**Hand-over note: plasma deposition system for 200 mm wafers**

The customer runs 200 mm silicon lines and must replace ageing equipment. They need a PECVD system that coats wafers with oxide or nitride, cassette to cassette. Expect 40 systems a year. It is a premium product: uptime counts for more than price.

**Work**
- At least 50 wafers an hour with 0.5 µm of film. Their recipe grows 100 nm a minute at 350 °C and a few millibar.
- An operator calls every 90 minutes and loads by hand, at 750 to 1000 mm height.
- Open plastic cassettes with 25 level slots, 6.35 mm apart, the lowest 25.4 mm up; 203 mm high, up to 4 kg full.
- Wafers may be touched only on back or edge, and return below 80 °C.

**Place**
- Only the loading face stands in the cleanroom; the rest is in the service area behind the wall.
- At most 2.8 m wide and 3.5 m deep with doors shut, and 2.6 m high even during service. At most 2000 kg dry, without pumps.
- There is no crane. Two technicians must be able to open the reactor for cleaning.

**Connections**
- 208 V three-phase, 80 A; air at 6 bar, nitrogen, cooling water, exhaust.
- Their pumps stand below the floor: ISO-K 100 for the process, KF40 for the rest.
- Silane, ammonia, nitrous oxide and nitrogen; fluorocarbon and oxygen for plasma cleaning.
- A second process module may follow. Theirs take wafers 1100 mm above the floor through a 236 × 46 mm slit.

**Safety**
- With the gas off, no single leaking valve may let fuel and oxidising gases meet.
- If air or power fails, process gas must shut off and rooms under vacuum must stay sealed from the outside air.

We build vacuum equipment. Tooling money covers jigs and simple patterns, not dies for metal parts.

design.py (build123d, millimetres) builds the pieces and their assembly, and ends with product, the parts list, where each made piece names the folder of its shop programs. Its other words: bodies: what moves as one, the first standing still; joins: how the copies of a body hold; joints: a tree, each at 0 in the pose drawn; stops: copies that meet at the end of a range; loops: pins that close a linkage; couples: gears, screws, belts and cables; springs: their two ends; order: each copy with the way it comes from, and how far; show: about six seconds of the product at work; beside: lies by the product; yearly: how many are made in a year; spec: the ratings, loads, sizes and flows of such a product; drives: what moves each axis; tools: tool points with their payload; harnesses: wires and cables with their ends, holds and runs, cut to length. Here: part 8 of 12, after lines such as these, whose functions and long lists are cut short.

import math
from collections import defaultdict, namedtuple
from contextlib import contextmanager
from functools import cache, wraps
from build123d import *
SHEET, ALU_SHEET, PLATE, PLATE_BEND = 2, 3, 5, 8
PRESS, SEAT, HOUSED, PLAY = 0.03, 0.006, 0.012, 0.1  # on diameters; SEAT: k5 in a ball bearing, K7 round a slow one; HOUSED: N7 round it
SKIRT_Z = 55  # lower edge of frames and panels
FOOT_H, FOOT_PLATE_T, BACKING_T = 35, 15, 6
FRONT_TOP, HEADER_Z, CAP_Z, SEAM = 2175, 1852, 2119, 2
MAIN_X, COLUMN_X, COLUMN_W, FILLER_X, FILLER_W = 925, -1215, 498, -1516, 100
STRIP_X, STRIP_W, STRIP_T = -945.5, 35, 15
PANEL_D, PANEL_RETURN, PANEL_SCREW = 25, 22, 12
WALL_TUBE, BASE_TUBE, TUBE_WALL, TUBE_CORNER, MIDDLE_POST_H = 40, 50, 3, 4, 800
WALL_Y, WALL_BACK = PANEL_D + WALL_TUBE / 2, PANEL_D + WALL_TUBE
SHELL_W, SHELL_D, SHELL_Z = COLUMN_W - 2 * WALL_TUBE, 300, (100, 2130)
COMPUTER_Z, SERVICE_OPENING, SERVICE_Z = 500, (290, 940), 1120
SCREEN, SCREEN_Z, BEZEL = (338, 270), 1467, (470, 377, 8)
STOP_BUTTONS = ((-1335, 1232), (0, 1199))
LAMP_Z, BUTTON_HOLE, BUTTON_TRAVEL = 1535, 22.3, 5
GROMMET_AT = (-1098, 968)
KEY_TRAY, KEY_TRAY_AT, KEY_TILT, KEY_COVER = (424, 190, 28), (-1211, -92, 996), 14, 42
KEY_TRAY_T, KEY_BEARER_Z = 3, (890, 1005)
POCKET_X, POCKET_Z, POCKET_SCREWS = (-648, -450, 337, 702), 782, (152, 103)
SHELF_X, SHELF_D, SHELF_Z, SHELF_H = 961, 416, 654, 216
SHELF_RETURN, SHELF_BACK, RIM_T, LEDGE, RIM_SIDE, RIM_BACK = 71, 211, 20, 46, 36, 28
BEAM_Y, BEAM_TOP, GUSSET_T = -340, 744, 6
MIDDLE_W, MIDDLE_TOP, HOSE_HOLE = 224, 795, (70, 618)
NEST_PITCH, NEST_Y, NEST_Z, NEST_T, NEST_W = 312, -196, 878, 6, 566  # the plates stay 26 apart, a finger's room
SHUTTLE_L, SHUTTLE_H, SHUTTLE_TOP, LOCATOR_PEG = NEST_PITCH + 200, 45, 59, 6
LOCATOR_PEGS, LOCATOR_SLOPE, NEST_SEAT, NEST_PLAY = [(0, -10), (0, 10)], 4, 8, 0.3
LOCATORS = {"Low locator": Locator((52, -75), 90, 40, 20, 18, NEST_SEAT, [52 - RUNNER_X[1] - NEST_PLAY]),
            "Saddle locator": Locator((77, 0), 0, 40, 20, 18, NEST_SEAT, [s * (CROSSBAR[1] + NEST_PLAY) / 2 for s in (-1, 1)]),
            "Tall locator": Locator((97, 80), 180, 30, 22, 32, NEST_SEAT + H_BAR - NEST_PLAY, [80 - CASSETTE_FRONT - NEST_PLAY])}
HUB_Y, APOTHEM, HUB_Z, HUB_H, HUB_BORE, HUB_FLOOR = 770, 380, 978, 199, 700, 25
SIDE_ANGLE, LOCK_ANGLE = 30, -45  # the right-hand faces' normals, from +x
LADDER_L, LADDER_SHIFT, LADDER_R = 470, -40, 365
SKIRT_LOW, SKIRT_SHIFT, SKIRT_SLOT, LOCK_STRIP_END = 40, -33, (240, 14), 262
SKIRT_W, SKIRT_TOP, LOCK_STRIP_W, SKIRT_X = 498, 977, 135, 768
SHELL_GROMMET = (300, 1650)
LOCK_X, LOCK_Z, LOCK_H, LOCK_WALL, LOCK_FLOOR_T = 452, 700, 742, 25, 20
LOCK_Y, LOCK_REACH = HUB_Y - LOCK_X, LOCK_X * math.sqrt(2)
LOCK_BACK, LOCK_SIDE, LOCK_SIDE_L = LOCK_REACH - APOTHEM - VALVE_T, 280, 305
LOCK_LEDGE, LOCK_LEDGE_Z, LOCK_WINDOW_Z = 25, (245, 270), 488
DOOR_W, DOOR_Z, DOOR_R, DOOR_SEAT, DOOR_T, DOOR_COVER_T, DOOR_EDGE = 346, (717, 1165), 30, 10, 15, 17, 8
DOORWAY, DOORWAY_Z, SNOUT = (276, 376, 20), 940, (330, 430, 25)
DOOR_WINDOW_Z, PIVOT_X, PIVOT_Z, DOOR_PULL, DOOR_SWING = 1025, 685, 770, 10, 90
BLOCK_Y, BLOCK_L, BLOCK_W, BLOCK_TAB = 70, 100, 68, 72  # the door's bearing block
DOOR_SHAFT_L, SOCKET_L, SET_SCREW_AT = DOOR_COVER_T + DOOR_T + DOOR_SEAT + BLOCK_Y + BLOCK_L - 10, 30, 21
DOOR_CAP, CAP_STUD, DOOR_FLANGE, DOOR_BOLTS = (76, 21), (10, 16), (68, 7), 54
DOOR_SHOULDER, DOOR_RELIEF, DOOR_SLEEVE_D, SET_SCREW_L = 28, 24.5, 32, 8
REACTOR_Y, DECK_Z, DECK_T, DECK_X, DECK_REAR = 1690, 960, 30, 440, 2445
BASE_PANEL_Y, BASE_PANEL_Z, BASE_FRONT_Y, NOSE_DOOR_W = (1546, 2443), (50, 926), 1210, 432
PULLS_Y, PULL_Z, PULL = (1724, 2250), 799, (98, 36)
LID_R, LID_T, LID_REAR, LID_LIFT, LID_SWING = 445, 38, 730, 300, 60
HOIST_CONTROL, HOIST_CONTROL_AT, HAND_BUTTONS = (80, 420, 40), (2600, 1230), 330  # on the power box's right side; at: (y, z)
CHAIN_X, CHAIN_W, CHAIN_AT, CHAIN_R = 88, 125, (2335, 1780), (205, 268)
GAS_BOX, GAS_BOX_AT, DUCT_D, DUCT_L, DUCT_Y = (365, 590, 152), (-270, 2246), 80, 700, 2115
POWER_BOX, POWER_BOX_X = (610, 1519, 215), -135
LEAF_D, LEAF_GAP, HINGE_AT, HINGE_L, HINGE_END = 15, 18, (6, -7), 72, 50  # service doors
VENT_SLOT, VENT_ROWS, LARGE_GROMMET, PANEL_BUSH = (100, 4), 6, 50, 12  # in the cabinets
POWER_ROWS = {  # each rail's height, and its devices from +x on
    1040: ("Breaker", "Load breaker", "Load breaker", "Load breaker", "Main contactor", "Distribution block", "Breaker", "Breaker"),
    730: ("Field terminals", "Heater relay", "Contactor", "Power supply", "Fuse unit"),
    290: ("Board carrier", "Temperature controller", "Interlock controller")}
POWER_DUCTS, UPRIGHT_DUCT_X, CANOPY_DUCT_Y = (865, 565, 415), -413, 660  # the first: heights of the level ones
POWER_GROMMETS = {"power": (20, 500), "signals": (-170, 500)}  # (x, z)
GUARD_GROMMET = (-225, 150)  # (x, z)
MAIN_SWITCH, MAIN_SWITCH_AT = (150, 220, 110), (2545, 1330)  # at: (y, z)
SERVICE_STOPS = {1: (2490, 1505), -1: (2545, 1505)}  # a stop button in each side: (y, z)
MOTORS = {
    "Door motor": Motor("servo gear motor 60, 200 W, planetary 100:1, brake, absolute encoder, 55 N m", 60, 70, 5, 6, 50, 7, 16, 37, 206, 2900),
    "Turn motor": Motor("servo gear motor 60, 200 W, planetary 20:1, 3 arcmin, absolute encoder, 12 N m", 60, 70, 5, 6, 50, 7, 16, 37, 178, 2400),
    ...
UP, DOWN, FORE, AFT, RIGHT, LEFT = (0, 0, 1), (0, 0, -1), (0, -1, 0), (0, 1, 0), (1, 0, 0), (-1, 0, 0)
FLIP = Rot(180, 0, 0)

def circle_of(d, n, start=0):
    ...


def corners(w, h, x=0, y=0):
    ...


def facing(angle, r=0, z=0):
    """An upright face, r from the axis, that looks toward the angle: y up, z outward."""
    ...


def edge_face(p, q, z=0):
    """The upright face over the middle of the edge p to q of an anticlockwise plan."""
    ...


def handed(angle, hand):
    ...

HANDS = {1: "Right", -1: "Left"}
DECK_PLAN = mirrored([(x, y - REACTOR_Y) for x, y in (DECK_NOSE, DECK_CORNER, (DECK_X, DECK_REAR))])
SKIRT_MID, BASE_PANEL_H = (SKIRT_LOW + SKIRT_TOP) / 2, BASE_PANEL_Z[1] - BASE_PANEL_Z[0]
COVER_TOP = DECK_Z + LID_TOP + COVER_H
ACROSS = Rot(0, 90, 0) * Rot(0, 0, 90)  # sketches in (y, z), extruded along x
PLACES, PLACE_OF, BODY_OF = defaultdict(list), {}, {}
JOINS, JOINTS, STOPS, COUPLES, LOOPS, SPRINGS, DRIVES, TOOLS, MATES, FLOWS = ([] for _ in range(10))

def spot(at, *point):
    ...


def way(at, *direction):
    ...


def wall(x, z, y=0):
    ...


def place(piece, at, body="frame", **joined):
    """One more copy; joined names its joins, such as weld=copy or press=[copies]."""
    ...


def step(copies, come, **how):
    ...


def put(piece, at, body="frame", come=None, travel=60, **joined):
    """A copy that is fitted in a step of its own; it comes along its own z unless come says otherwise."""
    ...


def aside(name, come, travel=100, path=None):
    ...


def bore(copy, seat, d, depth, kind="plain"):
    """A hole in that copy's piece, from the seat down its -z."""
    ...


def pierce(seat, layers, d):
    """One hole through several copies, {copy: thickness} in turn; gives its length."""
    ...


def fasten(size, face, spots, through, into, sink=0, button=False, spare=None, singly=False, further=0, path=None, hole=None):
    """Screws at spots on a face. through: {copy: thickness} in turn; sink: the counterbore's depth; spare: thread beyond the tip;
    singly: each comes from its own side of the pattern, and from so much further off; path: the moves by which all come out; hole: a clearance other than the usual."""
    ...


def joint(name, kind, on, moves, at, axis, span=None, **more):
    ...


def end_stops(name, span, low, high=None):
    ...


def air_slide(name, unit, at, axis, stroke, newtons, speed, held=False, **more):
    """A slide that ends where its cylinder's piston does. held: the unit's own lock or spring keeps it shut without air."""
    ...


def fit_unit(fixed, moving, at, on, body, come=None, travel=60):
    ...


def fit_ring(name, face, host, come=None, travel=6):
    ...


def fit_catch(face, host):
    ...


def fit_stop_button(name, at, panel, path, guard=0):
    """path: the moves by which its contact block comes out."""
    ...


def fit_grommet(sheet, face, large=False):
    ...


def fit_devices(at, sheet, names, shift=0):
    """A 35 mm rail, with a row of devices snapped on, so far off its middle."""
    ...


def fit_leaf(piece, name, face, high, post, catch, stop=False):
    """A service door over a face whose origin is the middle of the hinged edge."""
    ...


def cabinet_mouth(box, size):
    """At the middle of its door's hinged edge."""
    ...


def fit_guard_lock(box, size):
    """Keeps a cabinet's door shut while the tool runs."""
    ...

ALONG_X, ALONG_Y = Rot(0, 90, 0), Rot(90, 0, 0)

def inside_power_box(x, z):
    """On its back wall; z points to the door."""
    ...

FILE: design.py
def build_power_box(sill, head, arm):
    w, high, _ = POWER_BOX
    at = wall(POWER_BOX_X, SKIRT_Z + high / 2, DECK_REAR)
    box = put("Power box", at, come=AFT)
    for tube in (sill, head):
        fasten("M6x16", inside_power_box(POWER_BOX_X, PLACE_OF[tube].position.Z), [(-200, 0), (200, 0)], {box: SHEET}, tube)
    side = facing(180, w / 2 - POWER_BOX_X, MAIN_SWITCH_AT[1]) * Pos(-MAIN_SWITCH_AT[0], 0)
    bore(box, side, 64, SHEET)
    unit = fit_unit("Main switch", "Main switch knob", side, "frame", "main switch")
    fasten("M6x16", side * Pos(0, 0, -SHEET) * FLIP, [(0, -80), (0, 80)], {box: SHEET}, unit[0], path=[[80, 0, 0], [0, 200, 0]])
    joint("main switch", "hinge", "frame", "main switch", side * Pos(0, 0, MAIN_SWITCH[2]), way(side, *DOWN), (0, 90), holds_by=unit)
    end_stops("main switch", (0, 90), unit[::-1])
    for h, (y, z) in SERVICE_STOPS.items():
        fit_stop_button(HANDS[h].lower() + " service stop", Pos(POWER_BOX_X, y) * facing(90 - 90 * h, w / 2, z), box, [[-70 * h, 0, 0], [0, 250, 0]])
    side = Pos(POWER_BOX_X, HOIST_CONTROL_AT[0]) * facing(0, w / 2, HOIST_CONTROL_AT[1])
    bore(box, side, PANEL_BUSH + 0.5, SHEET)
    fasten("M6x16", side * Pos(0, 0, -SHEET) * FLIP, [(0, -100), (0, 100)], {box: SHEET}, put("Hoist control", side), path=[[-80, 0, 0], [0, 200, 0]])
    for z, names in POWER_ROWS.items():
        fit_devices(inside_power_box(POWER_BOX_X, z), box, names)
    step([place("Wiring duct", inside_power_box(POWER_BOX_X, z), glue=box) for z in POWER_DUCTS], AFT, travel=POWER_BOX[2])
    upright = inside_power_box(UPRIGHT_DUCT_X, (POWER_DUCTS[0] + POWER_DUCTS[-1]) / 2) * Rot(0, 0, 90)
    step([place("Wiring duct", upright, glue=box)], None, path=[[0, 140, 0], [100, 0, 0], [0, 120, 0]])
    for point in POWER_GROMMETS.values():
        fit_grommet(box, inside_power_box(*point), large=True)
    fit_grommet(box, inside_power_box(*GUARD_GROMMET))
    fit_guard_lock(box, POWER_BOX)
    chain = put("Drag chain", Pos(CHAIN_X, *CHAIN_AT), "hoist", travel=LID_LIFT + 100)
    fasten("M5x10", Pos(CHAIN_X, CHAIN_AT[0] - CHAIN_R[0], COVER_TOP + 36) * facing(90, PLATE), [(-30, 0), (30, 0)], {arm: PLATE}, chain, path=[[0, 100, 0], [-700, 0, 0]], button=True)


def build_base_panels(sills, legs):
    middle, z, nose = sum(BASE_PANEL_Y) / 2, sum(BASE_PANEL_Z) / 2, math.dist(*DECK_PLAN[:2])
    sides = []
    for h, k, beside in ((1, 0, 1), (-1, 4, 3)):
        edge = Pos(0, REACTOR_Y) * edge_face(*DECK_PLAN[k:k + 2], z) * Pos(h * (nose / 2 - 2), 0) * Rot(0, 0, 90 + 90 * h)
        face = Pos(h * DECK_X, middle, 0) * facing(90 - 90 * h)
        sides.append((h, k, edge, face, fit_catch(edge * Pos(360, 0), legs[k][1]), fit_catch(face * Pos(-1.5 * h, SKIRT_Z + BASE_TUBE / 2), sills[beside])))
    wire_base_guards()
    for n, (h, k, edge, face, door_catch, catch) in enumerate(sides):
        fit_leaf("Nose door", HANDS[h].lower() + " nose door", edge, BASE_PANEL_H, legs[k][0], door_catch)
        at, hangers = face * Pos(0, z, LEAF_GAP), [f"Panel hanger-{2 * n + i}" for i in (1, 2)]
        panel = place("Base panel", at, rests=hangers, magnet=catch)
        step([panel], None, path=[[0, 0, 6], [60 * h, 0, 0]])
        for hanger in hangers:
            bore(panel, PLACE_OF[hanger] * Pos(7, SHEET) * Rot(-90, 0, 0), 6.5, SHEET)
        for side in (-1, 1):
            put("Flush pull", at * Pos(side * (PULLS_Y[1] - PULLS_Y[0]) / 2, PULL_Z - z), snap=panel)
    for k, (box, size) in enumerate((("Gas box", GAS_BOX), ("Power box", POWER_BOX)), 1):
        fit_leaf(box + " door", box.lower() + " door", cabinet_mouth(box + "-1", size), size[1] - 4, box + "-1", f"Door magnet-{k}", stop=True)


def from_behind(panel, tube, spots):
    """Screws through a tube of the wall frame, at (x, z)."""
    fasten("M4x45", Pos(0, WALL_BACK) * facing(90), [(-x, z) for x, z in spots], {tube: WALL_TUBE}, panel)


def build_front_panels():
    panels = {}
    for piece, x, w, (low, high), post, rows in (
            ("Main panel", 0, 2 * MAIN_X, (SKIRT_Z, HEADER_Z - SEAM / 2), 1, (160, 600, 1150, 1700)),
            ("Header panel", 0, 2 * MAIN_X, (HEADER_Z + SEAM / 2, FRONT_TOP), 1, (1900, 2090)),
            ("Column panel", COLUMN_X, COLUMN_W, (SKIRT_Z, CAP_Z - SEAM), 3, (160, 1150, 2050))):
        panels[piece] = put(piece, wall(x, (low + high) / 2))
        for k, h in enumerate(HANDS, post):
            from_behind(panels[piece], f"Wall post-{k}", [(x + h * (w / 2 - PANEL_SCREW), z) for z in rows])
    cap = put("Column cap", wall(COLUMN_X, (CAP_Z + FRONT_TOP) / 2))
    from_behind(cap, "Wall tube-2", [(COLUMN_X + h * (COLUMN_W / 2 - PANEL_SCREW), FRONT_TOP - WALL_TUBE / 2) for h in HANDS])
    tall = (SKIRT_Z + FRONT_TOP) / 2
    filler, strip = put("Filler panel", wall(FILLER_X, tall) * Rot(0, 0, 90)), put("Joint strip", wall(STRIP_X, tall, PANEL_D))
    for tube, z in (("Wall tube-1", SKIRT_Z + PANEL_SCREW), ("Wall tube-2", FRONT_TOP - PANEL_SCREW)):
        from_behind(filler, tube, [(FILLER_X, z)])
        from_behind(strip, tube, [(STRIP_X, z)])
    return panels["Main panel"], panels["Column panel"]

def build_controls(main, column):
    for piece, point, panel in (("Column plaque", (COLUMN_X, 1969), column), ("Small plaque", (-827, 1741), main), ("Model plaque", (793, 1711), main)):
        put(piece, wall(*point), glue=panel)
    for name, point, panel, guard in zip(("column stop", "middle stop"), STOP_BUTTONS, (column, main), (3, 0)):
        fit_stop_button(name, wall(*point), panel, [[0, 70, 0], [0, 0, 400]], guard)
    for h in HANDS:
        at = wall(h * LOCK_X, LAMP_Z)
        bore(main, at, BUTTON_HOLE, SHEET)
        put("Lock lamp", at)
        put("Lamp nut", at * Pos(0, 0, -SHEET), come=AFT, travel=160)
    at = wall(COLUMN_X + 3, SCREEN_Z)
    bezel, monitor = put("Bezel", at), put("Monitor", wall(COLUMN_X, SCREEN_Z), come=AFT)
    fasten("M4x8", wall(COLUMN_X, SCREEN_Z, SHEET + 2) * FLIP, corners(392, 260), {monitor: 2, column: SHEET}, bezel, spare=1.1, button=True)
    fasten("M4x20", at * Pos(0, 0, BEZEL[2]), [(0, -160)], {bezel: BEZEL[2]}, column, button=True)
    for panel, point in ((column, GROMMET_AT), (main, HOSE_HOLE), (main, (-HOSE_HOLE[0], HOSE_HOLE[1]))):
        fit_grommet(panel, wall(*point))
    w, deep, high = KEY_TRAY
    at = Pos(*KEY_TRAY_AT) * Rot(KEY_TILT, 0, 0)
    with aside("key tray", FORE):
        tray_copy, under = put("Key tray", at * Pos(0, -deep / 2, -high) * FLIP), at * Pos(0, 0, -high) * FLIP
        arm = put("Key tray arm", Pos(KEY_TRAY_AT[0], 0, KEY_TRAY_AT[2]), come=DOWN)
        fasten("M5x10", at * Pos(0, 0, KEY_TRAY_T - high), [(-16, -26), (16, -26)], {tray_copy: KEY_TRAY_T}, arm, button=True)
        put("Key tray cover", at * Pos(0, -KEY_COVER / 2 - KEY_TRAY_T - 1), weld=tray_copy)
        bore(tray_copy, at * facing(90, 0, -high / 2) * Pos(KEY_TRAY_AT[0] - GROMMET_AT[0], 2), 19, KEY_TRAY_T)
        for piece, x, reach in (("Keyboard", -63, 110), ("Trackball", 143, 40)):
            unit = put(piece, at * Pos(x, -115, KEY_TRAY_T - high))
            fasten("M4x8", under, [(x - reach, 115), (x + reach, 115)], {tray_copy: KEY_TRAY_T}, unit, button=True)
    fasten("M6x16", wall(KEY_TRAY_AT[0], KEY_TRAY_AT[2] - 55, SHEET + BACKING_T) * FLIP, corners(34, 30), {"Key tray bearer-1": BACKING_T, column: SHEET}, arm)
    with aside("column shell", AFT):
        shell = put("Column shell", Pos(COLUMN_X, WALL_BACK, SHELL_Z[0]))
        decks = [put("Column deck", Pos(COLUMN_X, WALL_BACK + SHELL_D / 2 + 2, z), come=FORE, travel=SHELL_D, weld=shell) for z in (SHELL_Z[0] + 20, COMPUTER_Z, SHELL_Z[1])]
        fit_grommet(shell, Pos(COLUMN_X + SHELL_W / 2, *SHELL_GROMMET) * facing(0))
        at = PLACE_OF[decks[1]]
        fasten("M4x8", at * Pos(0, 0, 3), corners(275, 160)[::2], {put("Computer", at, come=FORE, travel=SHELL_D): 3}, decks[1], button=True)
    for k, h in enumerate(HANDS, 1):
        fasten("M5x10", Pos(COLUMN_X + h * (SHELL_W / 2 + 11), WALL_BACK + SHEET) * facing(90), [(0, z) for z in (450, 1780)], {shell: SHEET}, f"Wall post-{k + 2}", button=True)


def build_door(h, rings, housing, spacer):
    """Shaft and door go on, and come off, from the front, with the shelf in place."""
    body, at = HANDS[h].lower() + " door", wall(h * PIVOT_X, PIVOT_Z, -DOOR_SEAT)
    face, axis = at * Pos(0, 0, DOOR_T + DOOR_COVER_T), Pos(h * PIVOT_X, BLOCK_Y + BLOCK_L - 10 - SET_SCREW_AT, PIVOT_Z)
    shaft = put("Door shaft", face * Rot(0, 0, 180), body, travel=DOOR_SHAFT_L, press=rings)
    bore(housing, axis * Pos(0, 0, BLOCK_W / 2), 8, 16)
    bore(spacer, axis * Pos(0, 0, DOOR_SLEEVE_D / 2), 5, 5)
    bore(shaft, axis * Pos(0, 0, 12.6), 5, 5.2, "tapped")
    put("Set screw", axis * Pos(0, 0, MOTORS["Door motor"].shaft / 2 + SEAT + SET_SCREW_L), body, travel=120)
    with aside(body, None, path=[[0, -DOOR_T - DOOR_COVER_T - 3, 0], [0, 0, 200]]):
        plate, window = put(HANDS[h] + " door plate", at, body), wall(h * LOCK_X, DOOR_WINDOW_Z, -DOOR_SEAT - DOOR_T)
        fit_ring("Door pane ring", window, plate)
        put("Door pane", window, body)
        cover = put(HANDS[h] + " door cover", at * Pos(0, 0, DOOR_T), body)
        spots = [(x, y) for x in (-163, 163) for y in (-170, 0, 170) if x * h < 0 or y <= 0]  # the shaft's screws hold the ear's corner
        fasten("M4x16", wall(h * LOCK_X, DOORWAY_Z, -DOOR_SEAT) * FLIP, spots, {plate: DOOR_T}, cover, sink=5)
        fit_ring("Doorway ring", wall(h * LOCK_X, DOORWAY_Z, -DOOR_SEAT) * FLIP, plate)
    fasten("M6x25", face, circle_of(DOOR_BOLTS, 3, 90), {cover: DOOR_COVER_T, plate: DOOR_T}, shaft, sink=13.5, spare=0.5)
    step([place("Door cap", face, body)], None, path=[[0, -CAP_STUD[1] - 4, 0], [0, 0, 200]])


def build_shuttle(h, beam):
    body, at = HANDS[h].lower() + " shuttle", Pos(h * LOCK_X, BEAM_Y, BEAM_TOP)
    unit = [place("Shuttle case", at), place("Shuttle slide", at * Pos(NEST_PITCH / 2, 0), body)]
    step(unit, UP, travel=130)
    fasten("M6x16", at * Pos(0, 0, -BASE_TUBE) * FLIP, corners(SHUTTLE_L - 30, 26)[::2], {beam: BASE_TUBE}, unit[0], sink=BASE_TUBE - TUBE_WALL)
    seat = at * Pos(NEST_PITCH / 2, 0, SHUTTLE_TOP)
    post = put("Nest post", seat, body)
    fasten("M6x25", seat * Pos(0, 0, 12), corners(26, 22), {post: 12}, unit[1])
    top = Pos(h * LOCK_X + NEST_PITCH / 2, NEST_Y, NEST_Z)
    with aside(body, UP):
        plate = put("Nest plate", top, body)
        for nest in (-NEST_PITCH / 2, NEST_PITCH / 2):
            for s in (-1, 1):
                for piece, shape in LOCATORS.items():
                    nest_at = top * Pos(nest + s * shape.at[0], shape.at[1]) * Rot(0, 0, s * shape.turn)
                    for peg in LOCATOR_PEGS:
                        bore(plate, nest_at * Pos(*peg), LOCATOR_PEG, NEST_T, "reamed")
                    put(piece, nest_at, body, stake=plate)
    fasten("M5x25", top * Pos(0, BEAM_Y - NEST_Y), corners(78, 22), {plate: NEST_T}, post, button=True)
    air_slide(body, unit, seat, (-1, 0, 0), NEST_PITCH, 250, 200)
    TOOLS.append({"on": plate, "at": spot(top), "payload_kg": 9})


def build_shelf(main):
    tray_z, ends = BEAM_TOP + ALU_SHEET / 2, {}
    with aside("shelf", FORE):
        beam = put("Shelf beam", Pos(0, BEAM_Y, BEAM_TOP - BASE_TUBE / 2) * ALONG_X)
        for h in HANDS:
            turn = Rot(0, 90 - 90 * h, 0)
            ends[h] = put("Shelf end", Pos(h * SHELF_X, 0, SHELF_Z + (SHELF_H - RIM_T) / 2) * turn, come=(h, 0, 0), weld=beam)
            put("Shelf gusset", Pos(h * (SHELF_X - SHELF_BACK - 3), 0, SHELF_Z) * ACROSS, come=UP, travel=230, weld=[beam, ends[h]])
            put("Shelf tray", Pos(h * (SHELF_X - (SHELF_BACK + ALU_SHEET) / 2), -SHELF_D / 2, tray_z) * turn, come=UP, travel=150, weld=[beam, ends[h]])
            put("Shelf rim", Pos(h * SHELF_X, 0, SHELF_Z + SHELF_H - RIM_T / 2) * turn, come=UP, weld=ends[h])
        rib = put("Shelf rib", Pos(0, 0, BEAM_TOP) * ACROSS, come=AFT, weld=beam)
        middle = put("Shelf tray", Pos(0, -SHELF_D / 2, tray_z), weld=[beam, rib])
        bracket = put("Shelf bracket", Pos(0, 0, MIDDLE_TOP), come=AFT, weld=[rib, middle])
        put("Shelf fascia", Pos(0, -SHELF_D, SHELF_Z), come=FORE, weld=list(ends.values()))
    face = wall(0, 0, -ALU_SHEET)
    for n, h in enumerate(HANDS):
        fasten("M6x16", face, corners(46, 70, h * 812, 797), {ends[h]: ALU_SHEET, main: SHEET}, f"Shelf pad-{2 * n + 1}")
        fasten("M6x16", face, [(h * 70, 705), (h * 70, 762)], {bracket: ALU_SHEET, main: SHEET}, f"Shelf pad-{2 * n + 2}", path=[[0, -60, 0], [h * 70, 0, 0], [0, 0, 300], [0, -SHELF_D, 0]])
        rim, pad, sheets = f"Shelf rim-{n + 1}", f"Shelf pad-{2 * n + 2}", {bracket: ALU_SHEET, main: SHEET}
        for at, between, into, behind in ((wall(h * 770, SHELF_Z + SHELF_H - RIM_T / 2, -RIM_BACK), {}, rim, {rim: RIM_BACK, main: SHEET}),
                                          (wall(h * 92.5, MIDDLE_TOP - 18, -ALU_SHEET), sheets, pad, {**sheets, pad: BACKING_T})):
            fasten("M3x16", at * Pos(0, 0, 8), [(-10, 0), (10, 0)], {put("Door sensor", at): 8, **between}, into, sink=2.4)
            pierce(at, behind, 10)  # for its plug
        build_shuttle(h, beam)
    for x in POCKET_X:
        at = wall(x, POCKET_Z, -SHELF_D)
        fasten("M5x10", at * Pos(0, 0, 3), corners(*POCKET_SCREWS), {put("Tag pocket", at): 3}, "Shelf fascia-1", button=True)


def build_skirts():
    at = Pos(COLUMN_X, WALL_BACK + SHELL_D + SHEET, SERVICE_Z) * facing(90)
    fasten("M4x8", at * Pos(0, 0, SHEET), corners(SERVICE_OPENING[0] + 24, SERVICE_OPENING[1] - 20), {put("Column hatch", at): SHEET}, "Column shell-1", button=True)
    for k, h in enumerate(HANDS, 1):
        face = Pos(0, HUB_Y) * facing(handed(SIDE_ANGLE, h), LADDER_R + BASE_TUBE / 2 + SHEET)
        skirt = put(HANDS[h] + " hub skirt", face * Pos(0, SKIRT_MID), travel=20)
        for tube, z in ((f"Ladder tube-{2 * k}", HUB_Z - 14), (f"Ladder tube-{2 * k - 1}", SKIRT_Z + 25)):
            fasten("M5x10", face, [(h * LADDER_SHIFT + x, z) for x in (-225, 225)], {skirt: SHEET}, tube, button=True)
        at, lock = Pos(h * LOCK_X, LOCK_Y, LOCK_Z), HANDS[h] + " lock body-1"
        face, z = at * facing(handed(45, h), LOCK_SIDE + LOCK_LEDGE + SHEET), sum(LOCK_LEDGE_Z) / 2
        strip = put("Lock strip", face * Pos(h * LOCK_STRIP_END, (SKIRT_LOW - LOCK_Z + LOCK_LEDGE_Z[1]) / 2) * Rot(0, 0, 90 - 90 * h))
        fasten("M5x10", face, [(h * 138, z), (h * 184, z)], {strip: SHEET}, lock, button=True)
        skirt = put(HANDS[h] + " lock skirt", at, come=(h, 0, 0))
        fasten("M5x10", face, [(h * 100, z), (-h * 60, z)], {skirt: SHEET}, lock, button=True)
        fasten("M5x10", Pos(h * SKIRT_X, WALL_BACK + 170, SKIRT_Z + WALL_TUBE / 2) * facing(90 - 90 * h), [(-130, 0), (130, 0)], {skirt: SHEET}, f"Outrigger-{k}", button=True)
